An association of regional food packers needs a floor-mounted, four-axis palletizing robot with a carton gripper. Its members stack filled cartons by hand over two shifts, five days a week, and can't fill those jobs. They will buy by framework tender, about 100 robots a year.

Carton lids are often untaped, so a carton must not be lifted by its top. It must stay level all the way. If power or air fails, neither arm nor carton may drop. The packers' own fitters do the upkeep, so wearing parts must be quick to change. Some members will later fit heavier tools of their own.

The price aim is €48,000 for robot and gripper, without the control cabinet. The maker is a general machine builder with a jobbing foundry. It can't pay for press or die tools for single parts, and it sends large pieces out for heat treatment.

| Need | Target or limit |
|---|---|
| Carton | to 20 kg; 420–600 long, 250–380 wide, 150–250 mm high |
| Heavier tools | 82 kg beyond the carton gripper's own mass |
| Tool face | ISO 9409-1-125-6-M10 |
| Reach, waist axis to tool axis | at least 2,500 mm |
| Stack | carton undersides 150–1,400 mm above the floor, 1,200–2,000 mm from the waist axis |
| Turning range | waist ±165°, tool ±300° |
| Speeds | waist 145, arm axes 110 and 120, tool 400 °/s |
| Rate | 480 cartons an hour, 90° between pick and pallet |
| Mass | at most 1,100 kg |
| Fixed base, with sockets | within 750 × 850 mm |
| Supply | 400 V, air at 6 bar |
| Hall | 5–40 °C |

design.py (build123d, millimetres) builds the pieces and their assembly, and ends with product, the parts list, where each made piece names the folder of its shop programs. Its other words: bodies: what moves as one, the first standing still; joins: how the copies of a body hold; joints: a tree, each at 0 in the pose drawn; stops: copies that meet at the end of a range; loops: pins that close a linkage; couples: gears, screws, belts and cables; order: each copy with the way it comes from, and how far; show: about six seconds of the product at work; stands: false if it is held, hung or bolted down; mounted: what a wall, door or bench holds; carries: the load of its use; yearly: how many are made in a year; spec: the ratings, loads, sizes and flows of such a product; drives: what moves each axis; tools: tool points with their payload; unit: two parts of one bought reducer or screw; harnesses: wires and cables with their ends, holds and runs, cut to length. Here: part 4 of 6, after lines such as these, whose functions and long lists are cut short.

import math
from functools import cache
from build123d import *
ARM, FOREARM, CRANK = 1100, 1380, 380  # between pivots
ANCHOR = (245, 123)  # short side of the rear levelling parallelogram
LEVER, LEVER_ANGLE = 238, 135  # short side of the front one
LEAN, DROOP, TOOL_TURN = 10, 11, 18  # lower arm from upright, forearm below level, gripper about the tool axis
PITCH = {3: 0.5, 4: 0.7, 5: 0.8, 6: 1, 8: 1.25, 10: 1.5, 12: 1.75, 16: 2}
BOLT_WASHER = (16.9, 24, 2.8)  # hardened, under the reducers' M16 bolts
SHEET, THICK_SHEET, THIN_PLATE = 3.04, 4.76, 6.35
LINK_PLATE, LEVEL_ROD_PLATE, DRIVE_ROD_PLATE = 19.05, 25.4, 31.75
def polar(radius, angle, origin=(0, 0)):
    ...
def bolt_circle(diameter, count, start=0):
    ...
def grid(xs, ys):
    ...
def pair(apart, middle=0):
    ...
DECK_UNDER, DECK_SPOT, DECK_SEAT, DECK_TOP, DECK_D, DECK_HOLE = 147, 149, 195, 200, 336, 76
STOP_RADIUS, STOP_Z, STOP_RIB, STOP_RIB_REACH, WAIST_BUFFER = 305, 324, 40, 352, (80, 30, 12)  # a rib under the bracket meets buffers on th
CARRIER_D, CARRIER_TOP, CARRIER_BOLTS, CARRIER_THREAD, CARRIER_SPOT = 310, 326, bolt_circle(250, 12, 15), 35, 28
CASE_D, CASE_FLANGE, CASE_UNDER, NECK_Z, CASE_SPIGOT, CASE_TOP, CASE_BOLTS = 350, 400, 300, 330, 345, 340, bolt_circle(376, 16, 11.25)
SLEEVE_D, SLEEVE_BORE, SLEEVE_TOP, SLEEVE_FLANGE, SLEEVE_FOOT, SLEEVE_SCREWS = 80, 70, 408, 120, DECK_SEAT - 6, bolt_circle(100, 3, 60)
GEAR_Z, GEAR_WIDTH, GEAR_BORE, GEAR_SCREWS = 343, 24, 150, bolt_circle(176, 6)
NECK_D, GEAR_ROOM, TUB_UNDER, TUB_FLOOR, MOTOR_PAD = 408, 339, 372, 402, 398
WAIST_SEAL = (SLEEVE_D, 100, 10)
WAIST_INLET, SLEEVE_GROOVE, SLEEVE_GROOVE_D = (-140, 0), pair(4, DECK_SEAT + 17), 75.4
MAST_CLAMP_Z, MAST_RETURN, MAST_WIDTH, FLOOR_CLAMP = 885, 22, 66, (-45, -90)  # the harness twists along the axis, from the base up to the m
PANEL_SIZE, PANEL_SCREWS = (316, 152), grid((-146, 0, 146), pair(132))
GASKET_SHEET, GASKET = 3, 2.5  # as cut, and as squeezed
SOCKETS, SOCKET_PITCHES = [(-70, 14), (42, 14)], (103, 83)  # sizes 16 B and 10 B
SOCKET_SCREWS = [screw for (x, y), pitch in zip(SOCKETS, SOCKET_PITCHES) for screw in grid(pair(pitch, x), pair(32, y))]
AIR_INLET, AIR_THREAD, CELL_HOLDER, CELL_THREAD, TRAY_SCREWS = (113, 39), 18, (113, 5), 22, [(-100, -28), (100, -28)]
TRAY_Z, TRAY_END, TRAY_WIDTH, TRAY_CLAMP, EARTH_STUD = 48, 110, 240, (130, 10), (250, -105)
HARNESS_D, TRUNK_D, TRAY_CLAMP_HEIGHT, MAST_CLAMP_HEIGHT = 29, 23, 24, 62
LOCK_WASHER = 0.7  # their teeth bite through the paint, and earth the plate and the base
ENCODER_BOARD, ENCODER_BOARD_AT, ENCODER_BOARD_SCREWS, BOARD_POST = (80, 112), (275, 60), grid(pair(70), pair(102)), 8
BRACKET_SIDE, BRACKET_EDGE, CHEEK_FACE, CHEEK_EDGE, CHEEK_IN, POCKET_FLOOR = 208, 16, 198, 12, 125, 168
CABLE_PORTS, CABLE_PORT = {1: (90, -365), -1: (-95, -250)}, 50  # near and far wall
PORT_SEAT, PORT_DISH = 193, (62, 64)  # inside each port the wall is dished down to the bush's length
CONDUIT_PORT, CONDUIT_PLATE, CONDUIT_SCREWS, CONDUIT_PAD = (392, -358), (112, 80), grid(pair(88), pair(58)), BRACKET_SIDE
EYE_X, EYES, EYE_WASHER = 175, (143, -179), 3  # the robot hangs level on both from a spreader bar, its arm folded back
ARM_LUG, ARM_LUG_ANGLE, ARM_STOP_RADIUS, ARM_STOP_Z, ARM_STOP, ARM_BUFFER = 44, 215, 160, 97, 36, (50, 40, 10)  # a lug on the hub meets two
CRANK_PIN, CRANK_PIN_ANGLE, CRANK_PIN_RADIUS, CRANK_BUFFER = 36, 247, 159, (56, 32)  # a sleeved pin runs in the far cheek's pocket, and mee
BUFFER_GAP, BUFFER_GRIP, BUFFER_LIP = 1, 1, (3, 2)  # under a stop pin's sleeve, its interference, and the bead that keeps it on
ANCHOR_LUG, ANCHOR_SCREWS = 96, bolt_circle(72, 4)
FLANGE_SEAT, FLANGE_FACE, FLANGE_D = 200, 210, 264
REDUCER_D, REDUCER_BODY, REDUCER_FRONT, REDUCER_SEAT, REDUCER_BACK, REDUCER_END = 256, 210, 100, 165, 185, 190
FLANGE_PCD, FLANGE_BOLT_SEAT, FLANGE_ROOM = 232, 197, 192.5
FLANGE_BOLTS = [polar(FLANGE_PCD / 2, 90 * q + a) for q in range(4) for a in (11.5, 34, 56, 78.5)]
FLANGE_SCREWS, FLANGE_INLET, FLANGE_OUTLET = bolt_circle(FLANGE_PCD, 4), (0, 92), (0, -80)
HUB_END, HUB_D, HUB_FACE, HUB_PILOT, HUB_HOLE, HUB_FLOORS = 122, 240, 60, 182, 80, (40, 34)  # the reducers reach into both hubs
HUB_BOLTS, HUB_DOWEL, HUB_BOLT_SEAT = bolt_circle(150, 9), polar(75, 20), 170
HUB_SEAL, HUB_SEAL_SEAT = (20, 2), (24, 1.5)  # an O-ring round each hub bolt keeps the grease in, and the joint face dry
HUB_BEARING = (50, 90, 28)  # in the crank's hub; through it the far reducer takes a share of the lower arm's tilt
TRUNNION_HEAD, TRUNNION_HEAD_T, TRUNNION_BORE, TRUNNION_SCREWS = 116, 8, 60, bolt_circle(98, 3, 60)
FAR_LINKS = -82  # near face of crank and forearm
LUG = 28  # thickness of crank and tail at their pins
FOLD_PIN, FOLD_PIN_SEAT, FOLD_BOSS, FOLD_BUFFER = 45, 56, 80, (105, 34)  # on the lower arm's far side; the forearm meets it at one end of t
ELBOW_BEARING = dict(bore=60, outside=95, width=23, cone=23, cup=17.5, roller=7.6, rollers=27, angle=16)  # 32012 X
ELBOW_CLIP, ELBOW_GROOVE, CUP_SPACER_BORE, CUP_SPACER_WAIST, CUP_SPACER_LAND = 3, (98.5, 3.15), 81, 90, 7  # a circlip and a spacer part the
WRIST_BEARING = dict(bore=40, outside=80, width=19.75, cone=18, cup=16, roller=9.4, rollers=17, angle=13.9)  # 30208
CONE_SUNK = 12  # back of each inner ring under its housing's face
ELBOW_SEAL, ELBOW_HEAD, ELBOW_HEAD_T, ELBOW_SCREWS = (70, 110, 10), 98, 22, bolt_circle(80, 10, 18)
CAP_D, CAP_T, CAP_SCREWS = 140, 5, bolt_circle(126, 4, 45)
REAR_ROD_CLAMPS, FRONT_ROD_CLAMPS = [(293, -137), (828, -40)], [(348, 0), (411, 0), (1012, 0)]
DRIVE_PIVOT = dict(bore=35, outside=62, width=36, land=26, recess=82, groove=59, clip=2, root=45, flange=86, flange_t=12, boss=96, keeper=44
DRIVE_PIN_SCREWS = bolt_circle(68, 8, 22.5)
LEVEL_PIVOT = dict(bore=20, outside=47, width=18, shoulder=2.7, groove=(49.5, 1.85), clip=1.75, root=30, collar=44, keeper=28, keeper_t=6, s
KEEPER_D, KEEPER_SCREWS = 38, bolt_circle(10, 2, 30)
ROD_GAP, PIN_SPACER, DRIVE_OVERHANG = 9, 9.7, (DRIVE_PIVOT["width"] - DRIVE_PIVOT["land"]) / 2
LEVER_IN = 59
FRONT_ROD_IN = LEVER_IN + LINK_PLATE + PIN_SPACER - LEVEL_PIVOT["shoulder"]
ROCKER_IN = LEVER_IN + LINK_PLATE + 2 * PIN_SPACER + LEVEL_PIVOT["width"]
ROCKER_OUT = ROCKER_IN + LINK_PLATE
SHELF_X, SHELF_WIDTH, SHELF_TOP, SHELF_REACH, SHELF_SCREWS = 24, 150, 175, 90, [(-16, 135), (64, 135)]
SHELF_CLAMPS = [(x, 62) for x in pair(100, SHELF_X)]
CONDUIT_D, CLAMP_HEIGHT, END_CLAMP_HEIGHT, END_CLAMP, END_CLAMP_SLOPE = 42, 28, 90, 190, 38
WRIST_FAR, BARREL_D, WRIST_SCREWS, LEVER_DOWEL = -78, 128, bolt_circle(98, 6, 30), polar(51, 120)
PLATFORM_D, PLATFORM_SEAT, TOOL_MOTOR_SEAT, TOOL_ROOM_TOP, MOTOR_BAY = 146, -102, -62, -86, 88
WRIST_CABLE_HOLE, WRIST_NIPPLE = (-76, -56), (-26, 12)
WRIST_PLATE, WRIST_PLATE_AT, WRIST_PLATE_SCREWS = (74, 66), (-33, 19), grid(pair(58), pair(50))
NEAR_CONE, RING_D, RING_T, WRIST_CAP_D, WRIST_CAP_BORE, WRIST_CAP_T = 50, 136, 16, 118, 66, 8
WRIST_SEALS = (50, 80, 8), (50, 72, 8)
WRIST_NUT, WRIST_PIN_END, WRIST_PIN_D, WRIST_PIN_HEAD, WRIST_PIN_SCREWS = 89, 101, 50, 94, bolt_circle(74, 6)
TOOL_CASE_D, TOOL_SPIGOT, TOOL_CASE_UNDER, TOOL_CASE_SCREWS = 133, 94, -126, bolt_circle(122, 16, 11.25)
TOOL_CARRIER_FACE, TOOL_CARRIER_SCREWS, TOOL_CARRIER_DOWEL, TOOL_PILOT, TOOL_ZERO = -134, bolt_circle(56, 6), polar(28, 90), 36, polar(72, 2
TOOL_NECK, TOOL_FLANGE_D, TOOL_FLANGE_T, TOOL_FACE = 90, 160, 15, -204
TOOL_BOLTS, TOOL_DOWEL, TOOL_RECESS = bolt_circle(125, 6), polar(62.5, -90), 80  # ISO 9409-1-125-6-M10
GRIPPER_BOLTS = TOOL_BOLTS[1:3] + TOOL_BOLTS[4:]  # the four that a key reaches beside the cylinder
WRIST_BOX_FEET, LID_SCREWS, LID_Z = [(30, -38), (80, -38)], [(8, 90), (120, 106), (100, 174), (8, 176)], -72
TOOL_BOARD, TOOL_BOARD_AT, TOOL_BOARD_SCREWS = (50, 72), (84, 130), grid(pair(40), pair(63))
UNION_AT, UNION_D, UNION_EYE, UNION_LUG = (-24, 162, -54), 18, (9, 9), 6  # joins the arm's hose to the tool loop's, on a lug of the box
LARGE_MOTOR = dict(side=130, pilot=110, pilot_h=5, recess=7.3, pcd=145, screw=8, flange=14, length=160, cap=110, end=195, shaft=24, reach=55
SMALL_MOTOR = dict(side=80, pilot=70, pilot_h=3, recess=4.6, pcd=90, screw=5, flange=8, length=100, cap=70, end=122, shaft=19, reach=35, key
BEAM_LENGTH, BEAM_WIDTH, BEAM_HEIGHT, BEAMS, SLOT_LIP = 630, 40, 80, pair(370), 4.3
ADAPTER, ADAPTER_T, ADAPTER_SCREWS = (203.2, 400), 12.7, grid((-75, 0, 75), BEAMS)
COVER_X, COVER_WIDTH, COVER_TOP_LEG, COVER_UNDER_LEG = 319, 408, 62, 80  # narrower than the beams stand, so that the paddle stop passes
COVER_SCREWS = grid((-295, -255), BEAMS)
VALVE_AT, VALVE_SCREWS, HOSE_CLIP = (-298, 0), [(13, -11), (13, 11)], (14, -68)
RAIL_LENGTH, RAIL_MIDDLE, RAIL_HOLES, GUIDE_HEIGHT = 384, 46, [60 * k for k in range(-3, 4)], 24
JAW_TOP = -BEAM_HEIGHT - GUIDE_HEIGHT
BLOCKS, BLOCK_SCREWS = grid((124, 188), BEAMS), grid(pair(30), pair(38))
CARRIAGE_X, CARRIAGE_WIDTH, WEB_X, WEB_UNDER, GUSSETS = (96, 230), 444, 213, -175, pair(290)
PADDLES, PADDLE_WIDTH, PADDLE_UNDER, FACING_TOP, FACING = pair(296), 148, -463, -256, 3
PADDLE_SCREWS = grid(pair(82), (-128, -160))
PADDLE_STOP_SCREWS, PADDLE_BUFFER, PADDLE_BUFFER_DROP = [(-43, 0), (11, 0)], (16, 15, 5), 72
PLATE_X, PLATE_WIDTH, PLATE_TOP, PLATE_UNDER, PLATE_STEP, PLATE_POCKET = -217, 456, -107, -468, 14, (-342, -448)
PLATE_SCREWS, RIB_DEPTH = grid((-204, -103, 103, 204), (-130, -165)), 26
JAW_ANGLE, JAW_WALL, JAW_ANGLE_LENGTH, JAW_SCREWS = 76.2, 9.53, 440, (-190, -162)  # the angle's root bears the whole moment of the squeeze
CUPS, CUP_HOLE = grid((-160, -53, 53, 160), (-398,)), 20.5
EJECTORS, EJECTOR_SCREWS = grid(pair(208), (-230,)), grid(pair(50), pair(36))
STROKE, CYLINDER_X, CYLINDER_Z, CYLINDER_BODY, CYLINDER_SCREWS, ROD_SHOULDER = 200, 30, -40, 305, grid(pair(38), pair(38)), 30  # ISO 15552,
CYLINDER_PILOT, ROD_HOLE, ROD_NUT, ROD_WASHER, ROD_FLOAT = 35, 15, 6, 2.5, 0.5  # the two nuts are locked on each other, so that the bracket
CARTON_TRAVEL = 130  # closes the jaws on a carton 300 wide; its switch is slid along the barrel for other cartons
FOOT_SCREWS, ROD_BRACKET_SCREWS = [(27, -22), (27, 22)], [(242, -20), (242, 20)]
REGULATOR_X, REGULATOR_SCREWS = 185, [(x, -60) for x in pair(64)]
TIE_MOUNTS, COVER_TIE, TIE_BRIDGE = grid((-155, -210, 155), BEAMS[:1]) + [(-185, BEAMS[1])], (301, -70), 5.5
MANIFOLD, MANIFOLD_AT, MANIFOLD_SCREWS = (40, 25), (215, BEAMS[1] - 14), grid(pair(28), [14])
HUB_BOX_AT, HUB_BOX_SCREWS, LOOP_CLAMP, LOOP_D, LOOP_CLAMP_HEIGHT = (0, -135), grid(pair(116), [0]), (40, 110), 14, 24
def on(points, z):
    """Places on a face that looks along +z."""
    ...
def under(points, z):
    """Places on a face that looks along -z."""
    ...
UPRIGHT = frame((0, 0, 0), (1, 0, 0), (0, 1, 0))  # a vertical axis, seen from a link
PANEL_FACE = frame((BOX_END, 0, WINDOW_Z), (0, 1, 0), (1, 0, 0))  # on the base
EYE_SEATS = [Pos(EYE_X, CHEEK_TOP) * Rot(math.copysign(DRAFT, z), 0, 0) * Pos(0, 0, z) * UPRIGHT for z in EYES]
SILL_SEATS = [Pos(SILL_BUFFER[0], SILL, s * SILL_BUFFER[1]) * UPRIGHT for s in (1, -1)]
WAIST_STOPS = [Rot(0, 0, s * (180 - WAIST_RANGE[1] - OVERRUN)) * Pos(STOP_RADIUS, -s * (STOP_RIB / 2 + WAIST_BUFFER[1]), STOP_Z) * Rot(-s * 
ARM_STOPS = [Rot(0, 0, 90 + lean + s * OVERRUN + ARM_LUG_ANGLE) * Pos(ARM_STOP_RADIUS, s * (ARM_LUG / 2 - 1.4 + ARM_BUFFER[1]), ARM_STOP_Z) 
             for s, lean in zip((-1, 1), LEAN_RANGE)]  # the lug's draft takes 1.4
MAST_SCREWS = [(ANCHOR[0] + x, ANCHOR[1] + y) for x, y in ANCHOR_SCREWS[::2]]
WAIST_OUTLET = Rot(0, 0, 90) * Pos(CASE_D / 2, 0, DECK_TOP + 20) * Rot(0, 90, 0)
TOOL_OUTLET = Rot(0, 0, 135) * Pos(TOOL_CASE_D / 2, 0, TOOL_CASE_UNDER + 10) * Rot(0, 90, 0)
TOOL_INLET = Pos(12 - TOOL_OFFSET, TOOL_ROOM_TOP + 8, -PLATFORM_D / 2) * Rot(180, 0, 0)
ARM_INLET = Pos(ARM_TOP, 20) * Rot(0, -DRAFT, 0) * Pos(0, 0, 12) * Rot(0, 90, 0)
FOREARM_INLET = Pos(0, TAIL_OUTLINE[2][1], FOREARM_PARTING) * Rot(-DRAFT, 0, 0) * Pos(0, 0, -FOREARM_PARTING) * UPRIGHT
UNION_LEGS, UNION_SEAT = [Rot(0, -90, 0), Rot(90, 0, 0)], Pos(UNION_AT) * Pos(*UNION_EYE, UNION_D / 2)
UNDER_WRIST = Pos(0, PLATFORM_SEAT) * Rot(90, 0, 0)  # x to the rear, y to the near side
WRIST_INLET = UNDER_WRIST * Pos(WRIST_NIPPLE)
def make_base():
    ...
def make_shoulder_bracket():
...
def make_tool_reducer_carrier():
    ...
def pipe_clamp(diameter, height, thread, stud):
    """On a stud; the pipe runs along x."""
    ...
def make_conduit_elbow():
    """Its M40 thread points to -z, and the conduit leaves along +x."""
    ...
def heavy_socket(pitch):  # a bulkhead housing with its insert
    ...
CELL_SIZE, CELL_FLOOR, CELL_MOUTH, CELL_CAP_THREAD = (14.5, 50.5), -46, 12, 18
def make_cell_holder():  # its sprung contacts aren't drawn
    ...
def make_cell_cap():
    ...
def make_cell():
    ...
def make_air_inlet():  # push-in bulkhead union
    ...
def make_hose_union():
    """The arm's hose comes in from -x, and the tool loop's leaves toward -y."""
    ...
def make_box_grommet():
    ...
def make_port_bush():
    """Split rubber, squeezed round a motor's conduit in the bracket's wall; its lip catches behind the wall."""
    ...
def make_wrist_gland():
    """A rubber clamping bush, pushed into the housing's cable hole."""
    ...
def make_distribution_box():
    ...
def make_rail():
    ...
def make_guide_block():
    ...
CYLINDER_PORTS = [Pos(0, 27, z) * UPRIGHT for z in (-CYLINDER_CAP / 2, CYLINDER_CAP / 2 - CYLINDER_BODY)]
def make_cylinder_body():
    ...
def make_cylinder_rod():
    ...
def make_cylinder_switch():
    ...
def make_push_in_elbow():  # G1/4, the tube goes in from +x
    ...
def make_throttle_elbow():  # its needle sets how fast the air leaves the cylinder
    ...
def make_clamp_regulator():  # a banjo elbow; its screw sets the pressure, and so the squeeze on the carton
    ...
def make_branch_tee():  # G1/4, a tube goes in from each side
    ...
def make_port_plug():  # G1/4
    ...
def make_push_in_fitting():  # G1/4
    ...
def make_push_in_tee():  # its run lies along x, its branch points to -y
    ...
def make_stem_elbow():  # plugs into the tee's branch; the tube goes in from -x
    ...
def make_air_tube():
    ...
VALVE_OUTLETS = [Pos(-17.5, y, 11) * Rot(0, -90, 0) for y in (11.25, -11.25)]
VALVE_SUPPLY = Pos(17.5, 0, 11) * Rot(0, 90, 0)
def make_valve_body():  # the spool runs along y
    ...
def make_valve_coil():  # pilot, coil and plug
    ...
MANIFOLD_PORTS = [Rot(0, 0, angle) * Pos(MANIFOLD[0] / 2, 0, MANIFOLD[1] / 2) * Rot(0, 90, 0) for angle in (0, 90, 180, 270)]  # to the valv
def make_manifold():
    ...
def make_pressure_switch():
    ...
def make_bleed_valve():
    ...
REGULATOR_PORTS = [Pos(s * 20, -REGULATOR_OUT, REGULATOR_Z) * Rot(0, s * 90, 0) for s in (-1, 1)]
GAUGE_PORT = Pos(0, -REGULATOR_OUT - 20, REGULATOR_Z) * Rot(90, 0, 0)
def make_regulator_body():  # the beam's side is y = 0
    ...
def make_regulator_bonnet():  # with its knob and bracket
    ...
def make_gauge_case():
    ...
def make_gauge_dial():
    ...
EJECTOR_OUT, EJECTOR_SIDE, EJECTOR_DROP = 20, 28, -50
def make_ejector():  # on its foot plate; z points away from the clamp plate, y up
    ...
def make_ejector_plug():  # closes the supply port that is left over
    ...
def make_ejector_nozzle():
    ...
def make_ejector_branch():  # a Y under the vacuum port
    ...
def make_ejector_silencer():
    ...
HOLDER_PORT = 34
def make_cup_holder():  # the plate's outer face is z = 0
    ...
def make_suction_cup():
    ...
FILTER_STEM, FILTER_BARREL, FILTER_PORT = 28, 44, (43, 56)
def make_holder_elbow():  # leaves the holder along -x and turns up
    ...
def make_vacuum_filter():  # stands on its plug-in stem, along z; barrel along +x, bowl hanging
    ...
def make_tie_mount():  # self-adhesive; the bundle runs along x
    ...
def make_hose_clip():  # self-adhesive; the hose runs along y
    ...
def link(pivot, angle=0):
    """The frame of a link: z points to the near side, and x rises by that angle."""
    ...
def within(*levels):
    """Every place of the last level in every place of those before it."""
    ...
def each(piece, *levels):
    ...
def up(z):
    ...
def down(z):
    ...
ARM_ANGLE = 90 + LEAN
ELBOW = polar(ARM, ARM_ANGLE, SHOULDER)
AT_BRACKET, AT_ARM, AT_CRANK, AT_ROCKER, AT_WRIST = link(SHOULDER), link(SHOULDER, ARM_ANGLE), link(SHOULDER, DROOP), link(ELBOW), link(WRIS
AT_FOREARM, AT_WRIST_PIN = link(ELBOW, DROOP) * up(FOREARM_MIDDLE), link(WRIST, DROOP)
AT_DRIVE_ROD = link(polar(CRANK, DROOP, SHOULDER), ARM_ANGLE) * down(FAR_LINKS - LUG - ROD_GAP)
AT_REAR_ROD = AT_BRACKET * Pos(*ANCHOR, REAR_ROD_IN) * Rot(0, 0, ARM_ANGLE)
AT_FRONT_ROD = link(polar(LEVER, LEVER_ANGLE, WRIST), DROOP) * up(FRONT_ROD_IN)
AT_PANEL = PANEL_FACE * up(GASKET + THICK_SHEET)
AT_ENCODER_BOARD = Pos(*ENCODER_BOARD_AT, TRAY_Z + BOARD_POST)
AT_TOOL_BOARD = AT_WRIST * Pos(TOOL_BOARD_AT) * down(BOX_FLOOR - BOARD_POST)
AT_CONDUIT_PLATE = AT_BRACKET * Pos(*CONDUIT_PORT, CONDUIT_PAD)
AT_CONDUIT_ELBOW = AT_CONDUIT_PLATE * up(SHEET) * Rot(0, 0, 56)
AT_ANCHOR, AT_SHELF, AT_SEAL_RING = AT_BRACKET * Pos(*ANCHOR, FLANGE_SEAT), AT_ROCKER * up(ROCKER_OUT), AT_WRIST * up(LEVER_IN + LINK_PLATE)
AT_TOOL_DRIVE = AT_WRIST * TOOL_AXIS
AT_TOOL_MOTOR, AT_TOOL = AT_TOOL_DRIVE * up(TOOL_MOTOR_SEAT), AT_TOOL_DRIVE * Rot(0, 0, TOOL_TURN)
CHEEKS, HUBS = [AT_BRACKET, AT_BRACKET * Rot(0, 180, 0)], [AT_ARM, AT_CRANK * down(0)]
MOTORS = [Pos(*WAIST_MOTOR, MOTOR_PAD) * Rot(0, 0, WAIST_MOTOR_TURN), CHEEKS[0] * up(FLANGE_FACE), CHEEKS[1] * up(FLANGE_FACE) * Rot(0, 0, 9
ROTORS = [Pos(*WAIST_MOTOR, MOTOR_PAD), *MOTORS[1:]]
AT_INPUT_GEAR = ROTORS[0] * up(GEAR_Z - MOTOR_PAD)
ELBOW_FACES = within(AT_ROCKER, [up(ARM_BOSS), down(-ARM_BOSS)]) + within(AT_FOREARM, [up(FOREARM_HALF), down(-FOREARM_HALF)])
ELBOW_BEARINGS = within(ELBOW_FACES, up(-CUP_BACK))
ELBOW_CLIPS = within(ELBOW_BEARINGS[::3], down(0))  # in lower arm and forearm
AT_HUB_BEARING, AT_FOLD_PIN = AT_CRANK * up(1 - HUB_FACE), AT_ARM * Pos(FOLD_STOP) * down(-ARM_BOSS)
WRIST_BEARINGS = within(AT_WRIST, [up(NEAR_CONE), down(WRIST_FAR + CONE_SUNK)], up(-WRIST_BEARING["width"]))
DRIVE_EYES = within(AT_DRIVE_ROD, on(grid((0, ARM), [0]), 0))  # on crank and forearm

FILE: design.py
LEVEL_EYES = within(AT_REAR_ROD, on(grid((0, ARM), [0]), 0)) + within(AT_FRONT_ROD, on(grid((FOREARM, 0), [0]), 0))  # on bracket, rocker, rocker and wrist
HEADED_PINS = [LEVEL_EYES[2] * down(ROCKER_IN - FRONT_ROD_IN), LEVEL_EYES[3] * up(LEVEL_PIVOT["shoulder"] - PIN_SPACER)]
DRIVE_TOP, LEVEL_TOP = DRIVE_PIVOT["land"] + DRIVE_OVERHANG, LEVEL_PIVOT["shoulder"] + LEVEL_PIVOT["width"]
DRIVE_KEEPERS = within(DRIVE_EYES, up(DRIVE_TOP)) + [AT_ROCKER * Pos(ANCHOR) * down(ROCKER_IN)]
DRIVE_PINS = within([AT_CRANK, link(ELBOW, DROOP)], Pos(CRANK, 0) * down(FAR_LINKS - LUG))
KEEPERS = within(LEVEL_EYES[:2], up(LEVEL_TOP) * Rot(0, 0, -ARM_ANGLE)) + within(HEADED_PINS, up(PIN_SPACER + LEVEL_PIVOT["width"]))
PORT_BUSHES = [AT_BRACKET * Pos(CABLE_PORTS[1]) * up(PORT_SEAT), AT_BRACKET * Pos(CABLE_PORTS[-1]) * down(-PORT_SEAT)]
AT_TRAY_CLAMP, AT_FLOOR_CLAMP = Pos(*TRAY_CLAMP, TRAY_Z) * Rot(0, 0, -25), Pos(*FLOOR_CLAMP, TUB_FLOOR)
MAST_CLAMPS = [Pos(MAST_CLAMP_HEIGHT, 0, MAST_CLAMP_Z) * Rot(0, -90, 0), Pos(MAST_BACK, MAST_RETURN, MAST_CLAMP_Z) * Rot(0, 90, 0)]
AT_CELL, AT_CRANK_PIN = AT_PANEL * Pos(CELL_HOLDER), AT_CRANK * Pos(polar(CRANK_PIN_RADIUS, CRANK_PIN_ANGLE)) * down(1 - HUB_END)
# Each reducer has an inlet and, low down, an outlet; the taper bearings' old grease lifts their seals, whose lips face outward.
INLETS = [Pos(*WAIST_INLET, TUB_FLOOR), *within(CHEEKS, Pos(*FLANGE_INLET, FLANGE_FACE)), AT_WRIST * TOOL_INLET, AT_ARM * ARM_INLET, AT_FOREARM * FOREARM_INLET, AT_WRIST * WRIST_INLET]
OUTLETS = [WAIST_OUTLET, *within(CHEEKS, Pos(*FLANGE_OUTLET, FLANGE_FACE)), AT_TOOL_DRIVE * TOOL_OUTLET]

CONDUIT_CLAMPS = ([AT_REAR_ROD * place * Rot(0, 0, turn) for place, turn in zip(on(REAR_ROD_CLAMPS, LEVEL_ROD_PLATE), (10, 8))]
                  + within(AT_SHELF, [Pos(x, SHELF_TOP, z) for x, z in SHELF_CLAMPS[::-1]], UPRIGHT) + within(AT_FRONT_ROD, on(FRONT_ROD_CLAMPS[::-1], LEVEL_ROD_PLATE)))
AT_END_CLAMP = AT_WRIST * Pos(polar(END_CLAMP, LEVER_ANGLE)) * down(LEVER_IN) * Rot(0, 0, -END_CLAMP_SLOPE)

AT_GRIPPER = AT_TOOL * up(TOOL_FACE - ADAPTER_T)
SIDE_ON = Location(Plane.XZ)
COVERS = [AT_GRIPPER, AT_GRIPPER * Rot(0, 0, 180)]
VALVES = within(AT_GRIPPER, on([VALVE_AT, (-VALVE_AT[0] - 2 * VALVE_SCREWS[0][0], 0)], SHEET))  # vacuum, clamp
RAILS = within(AT_GRIPPER, under(grid([RAIL_MIDDLE], BEAMS), -BEAM_HEIGHT))
GUIDES = within(AT_GRIPPER, under(BLOCKS, -BEAM_HEIGHT))
AT_JAW_ANGLE = AT_GRIPPER * Pos(JAW_HEEL, 0, JAW_TOP) * UPRIGHT
AT_PLATE = AT_GRIPPER * Pos(PLATE_X, 0) * ACROSS * Rot(0, 180, 0)  # its outer face
EJECTOR_SEATS, CUP_SEATS = within(AT_PLATE, on(EJECTORS, 0)), within(AT_PLATE, on(CUPS, PLATE_STEP))
FILTERS = [seat * Pos(-FILTER_STEM, 0, HOLDER_PORT) * UPRIGHT * Rot(0, 0, 180 * k) for k, seat in enumerate(CUP_SEATS)]
AT_TEE = AT_PLATE * Pos(0, EJECTORS[0][1], EJECTOR_OUT)
AT_WEB = AT_GRIPPER * Pos(WEB_X, 0) * ACROSS
PADDLE_SEATS = within(AT_WEB, on(grid(PADDLES, [0]), THIN_PLATE))
AT_PADDLE_STOP = AT_GRIPPER * Pos(WEB_X + 2 * THIN_PLATE + 1 + PADDLE_BUFFER[1], BEAMS[1] + BEAM_WIDTH / 2, -0.75 * BEAM_HEIGHT) * UPRIGHT
PADDLE_STOP_SEATS = within(AT_PADDLE_STOP, on(PADDLE_STOP_SCREWS, 0))
AT_CYLINDER = AT_GRIPPER * Pos(CYLINDER_X, 0, CYLINDER_Z) * ACROSS * Rot(0, 0, 90)
FEET = within(AT_GRIPPER, [Pos(CYLINDER_X, 0) * UPRIGHT, Pos(CYLINDER_X - CYLINDER_BODY, 0, -BEAM_HEIGHT) * UPRIGHT * Rot(0, 0, 180)])
AT_ROD_BRACKET = AT_GRIPPER * Pos(ROD_HEEL, 0, JAW_TOP) * UPRIGHT * Rot(0, 0, 180)
SWITCHES = within(AT_GRIPPER, Pos(CYLINDER_X - CYLINDER_BODY / 2 + STROKE / 2, 0, CYLINDER_Z + 25.5) * Rot(0, 0, 180), [Pos(CARTON_TRAVEL, -10), Pos(0, 10)])  # jaw on the carton, jaw open
AT_REGULATOR = AT_GRIPPER * Pos(REGULATOR_X, BEAMS[0] - BEAM_WIDTH / 2)
REGULATOR_SEATS = within(AT_REGULATOR, SIDE_ON, on(REGULATOR_SCREWS, 0))
AT_MANIFOLD = AT_GRIPPER * Pos(MANIFOLD_AT)
ELBOWS = [VALVES[0] * VALVE_OUTLETS[0] * Rot(0, 0, 180), AT_REGULATOR * REGULATOR_PORTS[1] * Rot(0, 0, 140)]
AT_CLAMP_REGULATOR = VALVES[1] * VALVE_SUPPLY * Rot(0, 0, 90)
AT_NON_RETURN, THROTTLES = AT_MANIFOLD * MANIFOLD_PORTS[1] * Rot(0, 0, 90), [AT_CYLINDER * port * Rot(0, 0, turn) for port, turn in zip(CYLINDER_PORTS, (90, -90))]
ROD_SEATS = within(AT_CYLINDER, [down(ROD_HEEL - CYLINDER_X - THIN_PLATE), up(ROD_HEEL - CYLINDER_X + ROD_FLOAT)])
FITTINGS = within(VALVES[1], VALVE_OUTLETS) + [AT_REGULATOR * REGULATOR_PORTS[0], AT_MANIFOLD * MANIFOLD_PORTS[0]]
AT_BRANCH_TEE = VALVES[0] * VALVE_SUPPLY * Rot(0, 0, -90)
AT_HOSE_CLIP = AT_GRIPPER * Pos(-COVER_X - SHEET, *HOSE_CLIP) * ACROSS * Rot(0, 180, 0)
TIE_SEATS = within(AT_GRIPPER, [*on(TIE_MOUNTS, 0), *[Pos(0, y + BEAM_WIDTH / 2, z) * UPRIGHT for y, z in ((BEAMS[1], -BEAM_HEIGHT / 4), (BEAMS[0], -BEAM_HEIGHT / 2))],
                                Pos(*COVER_TIE, SHEET) * Rot(0, 0, 90)])
AT_HUB_BOX = AT_GRIPPER * Pos(*HUB_BOX_AT, ADAPTER_T)
AT_LOOP_CLAMP = AT_GRIPPER * Pos(*LOOP_CLAMP, ADAPTER_T) * Rot(0, 0, -20)
AT_UNION = AT_WRIST * Pos(UNION_AT)
AT_WRIST_GLAND = AT_WRIST * Pos(WRIST_CABLE_HOLE[0], PLATFORM_SEAT, WRIST_CABLE_HOLE[1]) * UPRIGHT * down(0)

if __name__ == "__main__":
    large_stator, large_brake, large_encoder = motor_insides(LARGE_MOTOR)
    small_stator, small_brake, small_encoder = motor_insides(SMALL_MOTOR)
    elbow_cone, elbow_cup = taper_rings(**ELBOW_BEARING)
    wrist_cone, wrist_cup = taper_rings(**WRIST_BEARING)
    drive_inner, drive_outer = drive_rings()
    hub_inner, hub_outer = bearing_rings(*HUB_BEARING)
    level_inner, level_outer = bearing_rings(LEVEL_PIVOT["bore"], LEVEL_PIVOT["outside"], LEVEL_PIVOT["width"])
    assembly = Compound(children=[
        Pos() * make_base(),  # Base-1
        Pos() * make_cable_sleeve(),  # Cable sleeve-1
        *each(sunk_screw(6, 16), on(SLEEVE_SCREWS, DECK_SEAT - 0.2)),  # Sleeve screw
        up(sum(SLEEVE_GROOVE) / 2) * o_ring(75, 3),  # Sleeve O-ring-1
        *each(stop_buffer(*WAIST_BUFFER), WAIST_STOPS),  # Waist buffer
        PANEL_FACE * make_plate_gasket(),  # Plate gasket-1
        PANEL_FACE * up(GASKET) * make_connector_plate(),  # Connector plate-1
        *each(cap_screw(6, 16), AT_PANEL, on(PANEL_SCREWS, LOCK_WASHER)),  # Connector plate screw
        AT_PANEL * Pos(SOCKETS[0]) * heavy_socket(SOCKET_PITCHES[0]),  # Power socket-1
        AT_PANEL * Pos(SOCKETS[1]) * heavy_socket(SOCKET_PITCHES[1]),  # Signal socket-1
        *each(cap_screw(4, 10), AT_PANEL, on(SOCKET_SCREWS, 4)),  # Socket screw
        AT_PANEL * Pos(AIR_INLET) * make_air_inlet(),  # Air inlet-1
        AT_PANEL * Pos(AIR_INLET) * down(-THICK_SHEET) * nut(AIR_THREAD, 24, 6),  # Air inlet nut-1
        AT_CELL * make_cell_holder(),  # Cell holder-1
        AT_CELL * down(-THICK_SHEET) * nut(CELL_THREAD, 27, 5),  # Cell holder nut-1
        AT_CELL * up(CELL_FLOOR) * make_cell(),  # Cell-1
        AT_CELL * make_cell_cap(),  # Cell cap-1
        Pos() * make_cable_tray(),  # Cable tray-1
        *each(cap_screw(6, 16), AT_PANEL, on(TRAY_SCREWS, LOCK_WASHER)),  # Tray screw
        *each(nut(6, 10, 5.2), AT_PANEL, under(TRAY_SCREWS, -THICK_SHEET - SHEET)),  # Tray nut
        *each(washer(6.4, 11, LOCK_WASHER), on([EARTH_STUD], TRAY_Z) + within(AT_PANEL, on(TRAY_SCREWS + PANEL_SCREWS, 0))),  # Earth lock washer
        Pos(*EARTH_STUD, TRAY_Z + LOCK_WASHER + 1) * cap_screw(6, 10),  # Earth screw-1
        *each(nut(6, 10, 5.2), under([EARTH_STUD, TRAY_CLAMP], TRAY_Z - SHEET) + within(MAST_CLAMPS, down(-THICK_SHEET))),  # Stud nut
        *each(make_board_post(), AT_ENCODER_BOARD, on(ENCODER_BOARD_SCREWS, -BOARD_POST)),  # Board post
        AT_ENCODER_BOARD * make_encoder_board(),  # Encoder board-1
        *each(pan_screw(3, 6), AT_ENCODER_BOARD, on(ENCODER_BOARD_SCREWS, 1.6)),  # Encoder board screw
        AT_TRAY_CLAMP * pipe_clamp(HARNESS_D, TRAY_CLAMP_HEIGHT, 6, 9),  # Tray clamp-1

        Pos() * make_waist_reducer_carrier(),  # Waist reducer carrier-1
        Pos() * make_waist_reducer_case(),  # Waist reducer case-1
        Pos() * make_waist_reducer_input(),  # Waist reducer input-1
        *each(washer(*BOLT_WASHER), under(CARRIER_BOLTS, DECK_SPOT) + within(HUBS, on(HUB_BOLTS, HUB_BOLT_SEAT))),  # Bolt washer
        *each(cap_screw(16, 80), under(CARRIER_BOLTS, DECK_SPOT - BOLT_WASHER[2])),  # Waist carrier bolt
        up(NECK_Z + 5) * o_ring(340, 3),  # Waist O-ring-1
        up(GEAR_Z) * make_centre_gear(),  # Centre gear-1
        *each(cap_screw(6, 30), on(GEAR_SCREWS, GEAR_Z + GEAR_WIDTH - 7)),  # Centre gear screw
        AT_BRACKET * make_shoulder_bracket(),  # Shoulder bracket-1
        up(TUB_UNDER) * shaft_seal(*WAIST_SEAL),  # Waist seal-1
        *each(cap_screw(12, 50), under(CASE_BOLTS, CASE_UNDER)),  # Waist case bolt
        AT_INPUT_GEAR * make_input_gear(),  # Input gear-1
        AT_INPUT_GEAR * down(-1) * make_gear_keeper(),  # Gear keeper-1
        *each(make_grease_nipple(), INLETS),  # Grease nipple
        *each(make_screw_plug(), OUTLETS),  # Grease plug
        *each(washer(17, 35, EYE_WASHER), AT_BRACKET, EYE_SEATS),  # Eye washer
        *each(make_eye_bolt(), AT_BRACKET, EYE_SEATS, up(EYE_WASHER)),  # Eye bolt
        *each(stop_buffer(24, 30, 8), AT_BRACKET, SILL_SEATS),  # Sill buffer
        *each(stop_buffer(*ARM_BUFFER), AT_BRACKET, ARM_STOPS),  # Arm buffer
        Pos() * make_cable_mast(),  # Cable mast-1
        *each(cap_screw(8, 20), AT_BRACKET, under(MAST_SCREWS, CHEEK_IN - THICK_SHEET)),  # Mast screw
        *each(pipe_clamp(HARNESS_D, MAST_CLAMP_HEIGHT, 6, 12), MAST_CLAMPS),  # Mast clamp
        AT_FLOOR_CLAMP * pipe_clamp(TRUNK_D, TRAY_CLAMP_HEIGHT, 6, 12),  # Floor clamp-1
        *each(make_port_bush(), PORT_BUSHES),  # Port bush
        AT_CONDUIT_PLATE * make_conduit_plate(),  # Conduit plate-1
        *each(cap_screw(6, 12), AT_CONDUIT_PLATE, on(CONDUIT_SCREWS, SHEET)),  # Conduit plate screw
        AT_CONDUIT_ELBOW * make_conduit_elbow(),  # Conduit elbow-1
        AT_CONDUIT_PLATE * down(0) * locknut(40, 48, 6),  # Conduit elbow nut-1

        CHEEKS[0] * make_shoulder_reducer_case(),  # Shoulder reducer case-1
        HUBS[0] * make_shoulder_reducer_carrier(),  # Shoulder reducer carrier-1
        ROTORS[1] * sun_gear(LARGE_MOTOR, 40, -80),  # Shoulder reducer input-1
        CHEEKS[1] * make_shoulder_reducer_case(),  # Crank reducer case-1
        HUBS[1] * make_shoulder_reducer_carrier(),  # Crank reducer carrier-1
        ROTORS[2] * sun_gear(LARGE_MOTOR, 40, -80),  # Crank reducer input-1
        *each(cap_screw(16, 150), HUBS, on(HUB_BOLTS, HUB_BOLT_SEAT + BOLT_WASHER[2])),  # Hub bolt
        *each(o_ring(205, 3), CHEEKS, up(REDUCER_BACK + 4)),  # Shoulder O-ring
        *each(make_motor_flange(), CHEEKS),  # Motor flange
        *each(cap_screw(12, 55), CHEEKS, on(FLANGE_BOLTS, FLANGE_BOLT_SEAT)),  # Flange bolt
        *each(cap_screw(8, 35), CHEEKS, on(FLANGE_SCREWS, FLANGE_FACE - 7)),  # Flange screw
        *each(make_large_motor_housing(), MOTORS),  # Motor housing
        *each(large_stator, MOTORS),  # Motor stator
        *each(motor_rotor(LARGE_MOTOR), ROTORS),  # Motor rotor
        *each(large_brake, MOTORS),  # Motor brake
        *each(large_encoder, MOTORS),  # Motor encoder
        *each(parallel_key(*LARGE_MOTOR["key"]), ROTORS, key_place(LARGE_MOTOR)),  # Motor key
        *each(cap_screw(8, 20), ROTORS, down(-LARGE_MOTOR["reach"] - 5)),  # Shaft end screw
        *each(o_ring(104, 3), MOTORS, under_pilot(LARGE_MOTOR)),  # Motor O-ring
        *each(cap_screw(8, 22), MOTORS, on(bolt_circle(LARGE_MOTOR["pcd"], 4, 45), LARGE_MOTOR["flange"])),  # Motor screw
        *each(make_motor_plug(), MOTORS, MOTOR_SOCKETS[0]),  # Power plug
        *each(make_motor_plug(), MOTORS, MOTOR_SOCKETS[1]),  # Encoder plug

        AT_ARM * make_lower_arm(),  # Lower arm-1
        AT_CRANK * make_crank(),  # Crank-1
        AT_CRANK_PIN * make_crank_stop_pin(),  # Crank stop pin-1
        AT_CRANK_PIN * up(BUFFER_GAP) * buffer_bush(CRANK_PIN, *CRANK_BUFFER),  # Crank buffer-1
        AT_FOLD_PIN * make_fold_stop_pin(),  # Fold stop pin-1
        AT_FOLD_PIN * up(BUFFER_GAP) * buffer_bush(FOLD_PIN, *FOLD_BUFFER),  # Fold buffer-1
        *each(o_ring(*HUB_SEAL), HUBS, on(HUB_BOLTS, HUB_FACE - HUB_SEAL_SEAT[1] / 2)),  # Hub O-ring
        AT_ARM * make_hub_trunnion(),  # Hub trunnion-1
        *each(sunk_screw(6, 20), AT_ARM, on(TRUNNION_SCREWS, TRUNNION_TOP)),  # Trunnion screw
        AT_HUB_BEARING * hub_inner,  # Hub bearing inner ring-1
        AT_HUB_BEARING * hub_outer,  # Hub bearing outer ring-1
        *each(dowel(), within(HUBS, on([HUB_DOWEL], HUB_FACE - 1)) + [AT_WRIST * Pos(*LEVER_DOWEL, LEVER_IN), AT_TOOL * Pos(*TOOL_DOWEL, TOOL_FACE + 3), AT_TOOL * Pos(*TOOL_CARRIER_DOWEL, TOOL_CARRIER_FACE)], up(-12)),  # Dowel
        *each(elbow_cone, ELBOW_BEARINGS),  # Elbow bearing inner ring
        *each(elbow_cup, ELBOW_BEARINGS),  # Elbow bearing outer ring
        *each(make_elbow_circlip(), ELBOW_CLIPS),  # Elbow circlip
        ELBOW_CLIPS[0] * up(ELBOW_CLIP) * make_arm_cup_spacer(),  # Arm cup spacer-1
        ELBOW_CLIPS[1] * up(ELBOW_CLIP) * make_forearm_cup_spacer(),  # Forearm cup spacer-1
        *each(shaft_seal(*ELBOW_SEAL), ELBOW_FACES[:3], down(0)),  # Elbow seal
        AT_ROCKER * up(ELBOW_BEARING["cone"] - NEAR_BACK) * make_arm_sleeve(),  # Arm sleeve-1
        AT_ROCKER * up(ELBOW_NUT + ELBOW_BEARING["cone"]) * make_forearm_sleeve(),  # Forearm sleeve-1
        AT_ROCKER * make_elbow_shaft(),  # Elbow shaft-1
        *each(sunk_screw(6, 40), AT_ROCKER, on(ELBOW_SCREWS, ROCKER_OUT + ELBOW_HEAD_T)),  # Elbow shaft screw
        AT_ROCKER * up(ROCKER_IN) * make_rocker(),  # Rocker-1
        AT_ROCKER * up(NEAR_BACK) * make_rocker_spacer(),  # Rocker spacer-1
        AT_ROCKER * down(-NEAR_BACK) * make_elbow_spacer(),  # Elbow spacer-1
        AT_FOREARM * make_forearm(),  # Forearm-1
        AT_ROCKER * down(ELBOW_NUT) * locknut(ELBOW_BEARING["bore"], 80, 11),  # Elbow locknut-1
        ELBOW_FACES[3] * make_elbow_cap(),  # Elbow cap-1
        *each(cap_screw(5, 16), ELBOW_FACES[3], on(CAP_SCREWS, CAP_T)),  # Elbow cap screw

        AT_DRIVE_ROD * make_drive_rod(),  # Drive rod-1
        *each(make_drive_pin(), DRIVE_PINS),  # Drive pin
        *each(cap_screw(8, 35), DRIVE_PINS, under(DRIVE_PIN_SCREWS, -LUG - DRIVE_PIVOT["flange_t"])),  # Drive pin screw
        *each(drive_inner, DRIVE_EYES, up(-DRIVE_OVERHANG)),  # Drive bearing inner ring
        *each(drive_outer, DRIVE_EYES, up(-DRIVE_OVERHANG)),  # Drive bearing outer ring
        *each(make_drive_circlip(), DRIVE_EYES, [up(DRIVE_PIVOT["land"]), up(-DRIVE_PIVOT["clip"])]),  # Drive circlip
        *each(make_drive_keeper(), DRIVE_KEEPERS),  # Drive keeper
        *each(cap_screw(16, 30), DRIVE_KEEPERS, up(DRIVE_PIVOT["keeper_t"])),  # Drive keeper screw
        AT_REAR_ROD * make_rear_rod(),  # Rear levelling rod-1
        AT_FRONT_ROD * make_front_rod(),  # Front levelling rod-1
        AT_ANCHOR * make_anchor_pin(),  # Anchor pin-1
        *each(cap_screw(8, 25), AT_ANCHOR, on(ANCHOR_SCREWS, 6)),  # Anchor screw
        AT_ROCKER * Pos(*ANCHOR, ROCKER_OUT) * make_long_pin(),  # Long pin-1
        *each(make_headed_pin(), HEADED_PINS),  # Headed pin
        *each(make_pin_spacer(), HEADED_PINS),  # Pin spacer
        *each(level_inner, LEVEL_EYES, up(LEVEL_PIVOT["shoulder"])),  # Rod bearing inner ring
        *each(level_outer, LEVEL_EYES, up(LEVEL_PIVOT["shoulder"])),  # Rod bearing outer ring
        *each(make_rod_circlip(), LEVEL_EYES, up(LEVEL_TOP)),  # Rod circlip
        *each(make_keeper(), KEEPERS),  # Keeper
        *each(cap_screw(5, 16), KEEPERS, on(KEEPER_SCREWS, LEVEL_PIVOT["keeper_t"])),  # Keeper screw
        AT_SHELF * make_conduit_shelf(),  # Conduit shelf-1
        *each(cap_screw(8, 20), AT_SHELF, on(SHELF_SCREWS, THICK_SHEET)),  # Shelf screw
        *each(pipe_clamp(CONDUIT_D, CLAMP_HEIGHT, 8, 12), CONDUIT_CLAMPS),  # Conduit clamp
        *each(nut(8, 13, 6.8), CONDUIT_CLAMPS[2:4], down(-THICK_SHEET)),  # Shelf nut
        AT_END_CLAMP * pipe_clamp(CONDUIT_D, END_CLAMP_HEIGHT, 8, 16),  # End clamp-1

        AT_WRIST_PIN * make_wrist_pin(),  # Wrist pin-1
        *each(cap_screw(8, 30), AT_WRIST_PIN, under(WRIST_PIN_SCREWS, FOREARM_FAR - 10)),  # Wrist pin screw
        AT_WRIST * make_wrist_housing(),  # Wrist housing-1
        *each(wrist_cone, WRIST_BEARINGS),  # Wrist bearing inner ring
        *each(wrist_cup, WRIST_BEARINGS),  # Wrist bearing outer ring
        AT_WRIST * up(WRIST_FAR + CONE_SUNK + WRIST_BEARING["cone"]) * make_wrist_sleeve(),  # Wrist sleeve-1
        AT_WRIST * up(WRIST_FAR) * shaft_seal(*WRIST_SEALS[0]),  # Far wrist seal-1
        AT_SEAL_RING * down(1 + WRIST_SEALS[1][2]) * shaft_seal(*WRIST_SEALS[1]),  # Near wrist seal-1
        AT_WRIST * up(NEAR_CONE) * make_wrist_spacer(),  # Wrist spacer-1
        AT_WRIST * up(WRIST_NUT) * locknut(WRIST_BEARING["bore"], 58, 9),  # Wrist locknut-1
        AT_WRIST * up(LEVER_IN) * make_wrist_lever(),  # Wrist lever-1
        AT_SEAL_RING * make_seal_ring(),  # Seal ring-1
        AT_SEAL_RING * up(RING_T) * make_wrist_cap(),  # Wrist cap-1
        *each(cap_screw(8, 55), AT_SEAL_RING, on(WRIST_SCREWS, RING_T + WRIST_CAP_T / 2)),  # Wrist cap screw
        AT_WRIST * make_wrist_box(),  # Wrist box-1

        *each(washer(6.4, 18, 1.6), AT_WRIST, BOX_FOOT_SEATS),  # Wrist box washer
        *each(cap_screw(6, 16), AT_WRIST, BOX_FOOT_SEATS, up(1.6)),  # Wrist box screw
        *each(make_hole_plug(), AT_WRIST, KEY_HOLES),  # Hole plug
        *each(make_box_grommet(), AT_WRIST, GLAND_SEATS),  # Box grommet
        AT_TOOL_BOARD * make_tool_board(),  # Tool board-1
        *each(pan_screw(2.9, 9.5), AT_TOOL_BOARD, on(TOOL_BOARD_SCREWS, 1.6)),  # Tool board screw
        AT_WRIST * up(LID_Z - SHEET) * make_wrist_box_lid(),  # Wrist box lid-1
        *each(pan_screw(2.9, 13), AT_WRIST, under(LID_SCREWS, LID_Z - SHEET)),  # Lid screw
        AT_UNION * make_hose_union(),  # Hose union-1
        AT_WRIST * UNION_SEAT * down(-UNION_D) * cap_screw(4, 30),  # Union screw-1
        AT_WRIST * UNION_SEAT * up(UNION_LUG) * nut(4, 7, 3.2),  # Union nut-1
        AT_WRIST_GLAND * make_wrist_gland(),  # Wrist gland-1
        AT_WRIST * UNDER_WRIST * make_wrist_plate(),  # Wrist plate-1
        *each(cap_screw(5, 12), AT_WRIST * UNDER_WRIST * Pos(WRIST_PLATE_AT), on(WRIST_PLATE_SCREWS, SHEET)),  # Wrist plate screw

        AT_TOOL_DRIVE * make_tool_reducer_case(),  # Tool reducer case-1
        AT_TOOL * make_tool_reducer_carrier(),  # Tool reducer carrier-1
        AT_TOOL_MOTOR * sun_gear(SMALL_MOTOR, 30, -51),  # Tool reducer input-1
        AT_TOOL_DRIVE * up(PLATFORM_SEAT + 4.5) * o_ring(91, 2),  # Tool O-ring-1
        *each(cap_screw(5, 35), AT_TOOL_DRIVE, under(TOOL_CASE_SCREWS, TOOL_CASE_UNDER)),  # Tool case screw
        AT_TOOL_MOTOR * make_small_motor_housing(),  # Tool motor housing-1
        AT_TOOL_MOTOR * small_stator,  # Tool motor stator-1
        AT_TOOL_MOTOR * motor_rotor(SMALL_MOTOR),  # Tool motor rotor-1
        AT_TOOL_MOTOR * small_brake,  # Tool motor brake-1
        AT_TOOL_MOTOR * small_encoder,  # Tool motor encoder-1
        AT_TOOL_MOTOR * key_place(SMALL_MOTOR) * parallel_key(*SMALL_MOTOR["key"]),  # Tool motor key-1
        AT_TOOL_MOTOR * down(-SMALL_MOTOR["reach"] - 5) * cap_screw(6, 16),  # Tool shaft end screw-1
        AT_TOOL_MOTOR * under_pilot(SMALL_MOTOR) * o_ring(66, 2),  # Tool motor O-ring-1
        *each(cap_screw(5, 20), AT_TOOL_MOTOR, on(bolt_circle(SMALL_MOTOR["pcd"], 4, 45), SMALL_MOTOR["flange"])),  # Tool motor screw
        AT_TOOL * make_tool_flange(),  # Tool flange-1
        *each(cap_screw(10, 30), AT_TOOL, under(TOOL_CARRIER_SCREWS, TOOL_CARRIER_FACE - 16)),  # Tool flange screw
        AT_TOOL * up(TOOL_FACE - 4) * make_centring_ring(),  # Centring ring-1

        AT_GRIPPER * make_adapter_plate(),  # Adapter plate-1
        *each(washer(10.5, 20, 2), AT_GRIPPER, under(GRIPPER_BOLTS, 0)),  # Tool washer
        *each(cap_screw(10, 30), AT_GRIPPER, under(GRIPPER_BOLTS, -2)),  # Tool bolt
        *each(make_beam(), AT_GRIPPER, on(grid([0], BEAMS), -BEAM_HEIGHT / 2)),  # Beam
        *each(slot_nut(8), within(AT_GRIPPER, on(ADAPTER_SCREWS, 0) + under(grid(JAW_SCREWS, BEAMS), -BEAM_HEIGHT)) + within(COVERS, under(COVER_SCREWS, -BEAM_HEIGHT)) + PADDLE_STOP_SEATS, up(-SLOT_LIP)),  # Slot nut
        *each(washer(8.4, 16, 1.6), AT_GRIPPER, on(ADAPTER_SCREWS, ADAPTER_T)),  # Adapter washer
        *each(cap_screw(8, 25), AT_GRIPPER, on(ADAPTER_SCREWS, ADAPTER_T + 1.6)),  # Adapter screw
        COVERS[0] * make_front_cover(),  # Front cover-1
        COVERS[1] * make_rear_cover(),  # Rear cover-1
        *each(cap_screw(8, 14), COVERS, under(COVER_SCREWS, -BEAM_HEIGHT - SHEET)),  # Cover screw
        *each(make_rail(), RAILS),  # Rail
        *each(cap_screw(4, 20), RAILS, on(grid(RAIL_HOLES, [0]), 9.7)),  # Rail screw
        *each(slot_nut(4), RAILS, on(grid(RAIL_HOLES, [0]), -SLOT_LIP)),  # Rail nut
        *each(make_guide_block(), GUIDES),  # Guide block
        AT_GRIPPER * up(WEB_TOP) * make_carriage_plate(),  # Carriage plate-1
        AT_WEB * make_carriage_web(),  # Carriage web-1
        *each(make_gusset(), AT_GRIPPER, on(grid([0], GUSSETS), 0), SIDE_ON, up(-THIN_PLATE / 2)),  # Gusset
        *each(cap_screw(5, 14), GUIDES, on(BLOCK_SCREWS, GUIDE_HEIGHT + THIN_PLATE)),  # Guide screw
        *each(make_paddle(), PADDLE_SEATS),  # Paddle
        *each(make_paddle_facing(), PADDLE_SEATS, up(-FACING)),  # Paddle facing
        *each(cap_screw(8, 22), PADDLE_SEATS, under(PADDLE_SCREWS, -THIN_PLATE)),  # Paddle screw
        *each(nut(8, 13, 6.8), PADDLE_SEATS, on(PADDLE_SCREWS, THIN_PLATE)),  # Paddle nut
        AT_PADDLE_STOP * make_paddle_stop(),  # Paddle stop-1
        AT_PADDLE_STOP * PADDLE_BUFFER_SEAT * stop_buffer(*PADDLE_BUFFER),  # Paddle buffer-1
        *each(washer(8.4, 16, 1.6), PADDLE_STOP_SEATS, up(ADAPTER_T)),  # Stop washer
        *each(cap_screw(8, 25), PADDLE_STOP_SEATS, up(ADAPTER_T + 1.6)),  # Stop screw
        AT_ROD_BRACKET * make_rod_bracket(),  # Rod bracket-1
        *each(cap_screw(8, 22), AT_GRIPPER, under(ROD_BRACKET_SCREWS, WEB_TOP)),  # Rod bracket screw
        *each(nut(8, 13, 6.8), AT_GRIPPER, on(ROD_BRACKET_SCREWS, JAW_TOP + THIN_PLATE)),  # Rod bracket nut
        AT_CYLINDER * make_cylinder_body(),  # Cylinder body-1
        AT_CYLINDER * up(STROKE) * make_cylinder_rod(),  # Cylinder rod-1
        *each(washer(13, 24, ROD_WASHER), ROD_SEATS),  # Cylinder rod washer
        *each(nut(12, 18, ROD_NUT), ROD_SEATS[1], [up(ROD_WASHER), up(ROD_WASHER + ROD_NUT)]),  # Cylinder rod nut
        FEET[0] * make_head_foot(),  # Cylinder head bracket-1
        FEET[1] * make_tail_foot(),  # Cylinder tail bracket-1
        *each(cap_screw(6, 20), AT_CYLINDER, [up(0), down(-CYLINDER_BODY)], on(CYLINDER_SCREWS, THIN_PLATE)),  # Cylinder screw
        *each(cap_screw(6, 16), FEET[0], in_short_leg(FOOT_SCREWS)),  # Head bracket screw
        *each(cap_screw(6, 10), FEET[1], in_short_leg(FOOT_SCREWS), down(-THIN_PLATE - SHEET)),  # Tail bracket screw
        *each(make_cylinder_switch(), SWITCHES),  # Cylinder switch

        *each(make_jaw_spacer(), AT_GRIPPER, on(grid([0], BEAMS), JAW_TOP)),  # Jaw spacer
        AT_JAW_ANGLE * make_jaw_angle(),  # Jaw angle-1
        *each(washer(8.4, 16, 1.6), AT_GRIPPER, under(grid(JAW_SCREWS, BEAMS), JAW_TOP - JAW_WALL)),  # Jaw washer
        *each(cap_screw(8, 45), AT_GRIPPER, under(grid(JAW_SCREWS, BEAMS), JAW_TOP - JAW_WALL - 1.6)),  # Jaw screw
        AT_GRIPPER * make_clamp_plate(),  # Clamp plate-1
        *each(make_plate_rib(), AT_GRIPPER, on(grid([0], pair(PLATE_WIDTH + SHEET)), 0), SIDE_ON, up(-SHEET / 2)),  # Plate rib
        *each(washer(8.4, 16, 1.6), AT_PLATE, on(PLATE_SCREWS, 0)),  # Clamp plate washer
        *each(cap_screw(8, 25), AT_PLATE, on(PLATE_SCREWS, 1.6)),  # Clamp plate screw
        *each(nut(8, 13, 6.8), AT_PLATE, under(PLATE_SCREWS, -SHEET - JAW_WALL)),  # Clamp plate nut
        *each(make_ejector(), EJECTOR_SEATS),  # Ejector
        *each(make_ejector_nozzle(), EJECTOR_SEATS),  # Ejector nozzle
        *each(make_ejector_branch(), EJECTOR_SEATS),  # Ejector branch
        *each(make_ejector_silencer(), EJECTOR_SEATS),  # Ejector silencer
        *each(make_ejector_plug(), AT_TEE, [Rot(0, -90, 0), Rot(0, 90, 0)], up(EJECTORS[1][0] + EJECTOR_SIDE)),  # Ejector plug
        *each(cap_screw(3, 6), EJECTOR_SEATS, on(EJECTOR_SCREWS, 3)),  # Ejector screw
        AT_TEE * make_push_in_tee(),  # Tee-1
        *each(make_air_tube(), AT_TEE, [Rot(0, -90, 0), Rot(0, 90, 0)]),  # Air tube
        AT_TEE * make_stem_elbow(),  # Stem elbow-1
        *each(make_cup_holder(), CUP_SEATS),  # Cup holder
        *each(nut(20, 30, 10), CUP_SEATS),  # Cup holder nut
        *each(make_holder_elbow(), CUP_SEATS),  # Holder elbow
        *each(make_suction_cup(), CUP_SEATS),  # Suction cup
        *each(make_vacuum_filter(), FILTERS),  # Vacuum filter

        *each(make_valve_body(), VALVES),  # Valve body
        *each(make_valve_coil(), VALVES, [Pos(), Rot(0, 0, 180)]),  # Valve coil
        *each(cap_screw(4, 30), VALVES, on(VALVE_SCREWS, 22)),  # Valve screw
        *each(nut(4, 7, 3.2), VALVES, under(VALVE_SCREWS, -SHEET)),  # Valve nut
        VALVES[0] * VALVE_OUTLETS[1] * make_port_plug(),  # Port plug-1
        AT_REGULATOR * make_regulator_body(),  # Regulator body-1
        AT_REGULATOR * make_regulator_bonnet(),  # Regulator bonnet-1
        *each(cap_screw(6, 14), REGULATOR_SEATS, up(3)),  # Regulator screw
        *each(slot_nut(6), REGULATOR_SEATS, up(-SLOT_LIP)),  # Regulator nut
        AT_REGULATOR * GAUGE_PORT * make_gauge_case(),  # Gauge case-1
        AT_REGULATOR * GAUGE_PORT * make_gauge_dial(),  # Gauge dial-1
        *each(make_push_in_elbow(), ELBOWS),  # Push-in elbow
        AT_CLAMP_REGULATOR * make_clamp_regulator(),  # Clamp regulator-1
        AT_NON_RETURN * make_push_in_elbow(),  # Non-return elbow-1
        AT_MANIFOLD * make_manifold(),  # Manifold-1
        *each(cap_screw(4, 35), AT_MANIFOLD, on(MANIFOLD_SCREWS, MANIFOLD[1])),  # Manifold screw
        *each(slot_nut(4), AT_MANIFOLD, on(MANIFOLD_SCREWS, -SLOT_LIP)),  # Manifold nut
        AT_MANIFOLD * MANIFOLD_PORTS[2] * make_bleed_valve(),  # Bleed valve-1
        AT_MANIFOLD * MANIFOLD_PORTS[3] * make_pressure_switch(),  # Pressure switch-1
        *each(make_throttle_elbow(), THROTTLES),  # Throttle elbow
        *each(make_push_in_fitting(), FITTINGS),  # Push-in fitting
        AT_BRANCH_TEE * make_branch_tee(),  # Branch tee-1
        AT_HOSE_CLIP * make_hose_clip(),  # Hose clip-1
        *each(make_tie_mount(), TIE_SEATS),  # Tie mount
        AT_HUB_BOX * make_distribution_box(),  # Distribution box-1
        *each(cap_screw(4, 16), AT_HUB_BOX, on(HUB_BOX_SCREWS, 6)),  # Distribution box screw
        AT_LOOP_CLAMP * pipe_clamp(LOOP_D, LOOP_CLAMP_HEIGHT, 6, 10),  # Loop clamp-1
    ])


# ================================================================ the product
def spot(place, *point):
    return [round(v, 4) for v in (place * Pos(*point)).position]


def way(place, *direction):
    return [round(v, 7) for v in (place * Pos(*(direction or (0, 0, 1)))).position - place.position]


def copies(name, last, first=1):
    return [f"{name}-{n}" for n in range(first, last + 1)]


def numbered(number, *names):
    return [f"{name}-{number}" for name in names]


def threads(places, diameter, length, pitch=None, male=False):
    """Each runs from its place along -z."""
    return [{"male": male, "d": diameter, "pitch": pitch or PITCH[diameter], "from": spot(place), "to": spot(place, 0, 0, -length)} for place in within(places)]


def stud(diameter, length, pitch=None, z=0):
    return threads(up(z), diameter, length, pitch, male=True)


def made(material, finish, *names):
    return {name: {"folder": name.lower().replace(" ", "_"), "material": material, "finish": finish} for name in names}


def standard(size, *names):
    return {name: {"bought": size, "finish": "blackened steel"} for name in names}


def unit(sold_as, finish, grams, material="steel", **more):
    return {"bought": sold_as, "finish": finish, "grams": grams, "material": material, **more}


def put(names, direction=None, travel=60):
    step = {"put": [names] if isinstance(names, str) else names}
    return {**step, "from": direction, "travel": travel} if direction else step


def group(name, direction, travel, *steps):
    return {"group": name, "steps": list(steps)}, put("@" + name, direction, travel)


UP, DOWN, NEAR, FAR, REAR, FRONT = [0, 0, 1], [0, 0, -1], [0, -1, 0], [0, 1, 0], [1, 0, 0], [-1, 0, 0]
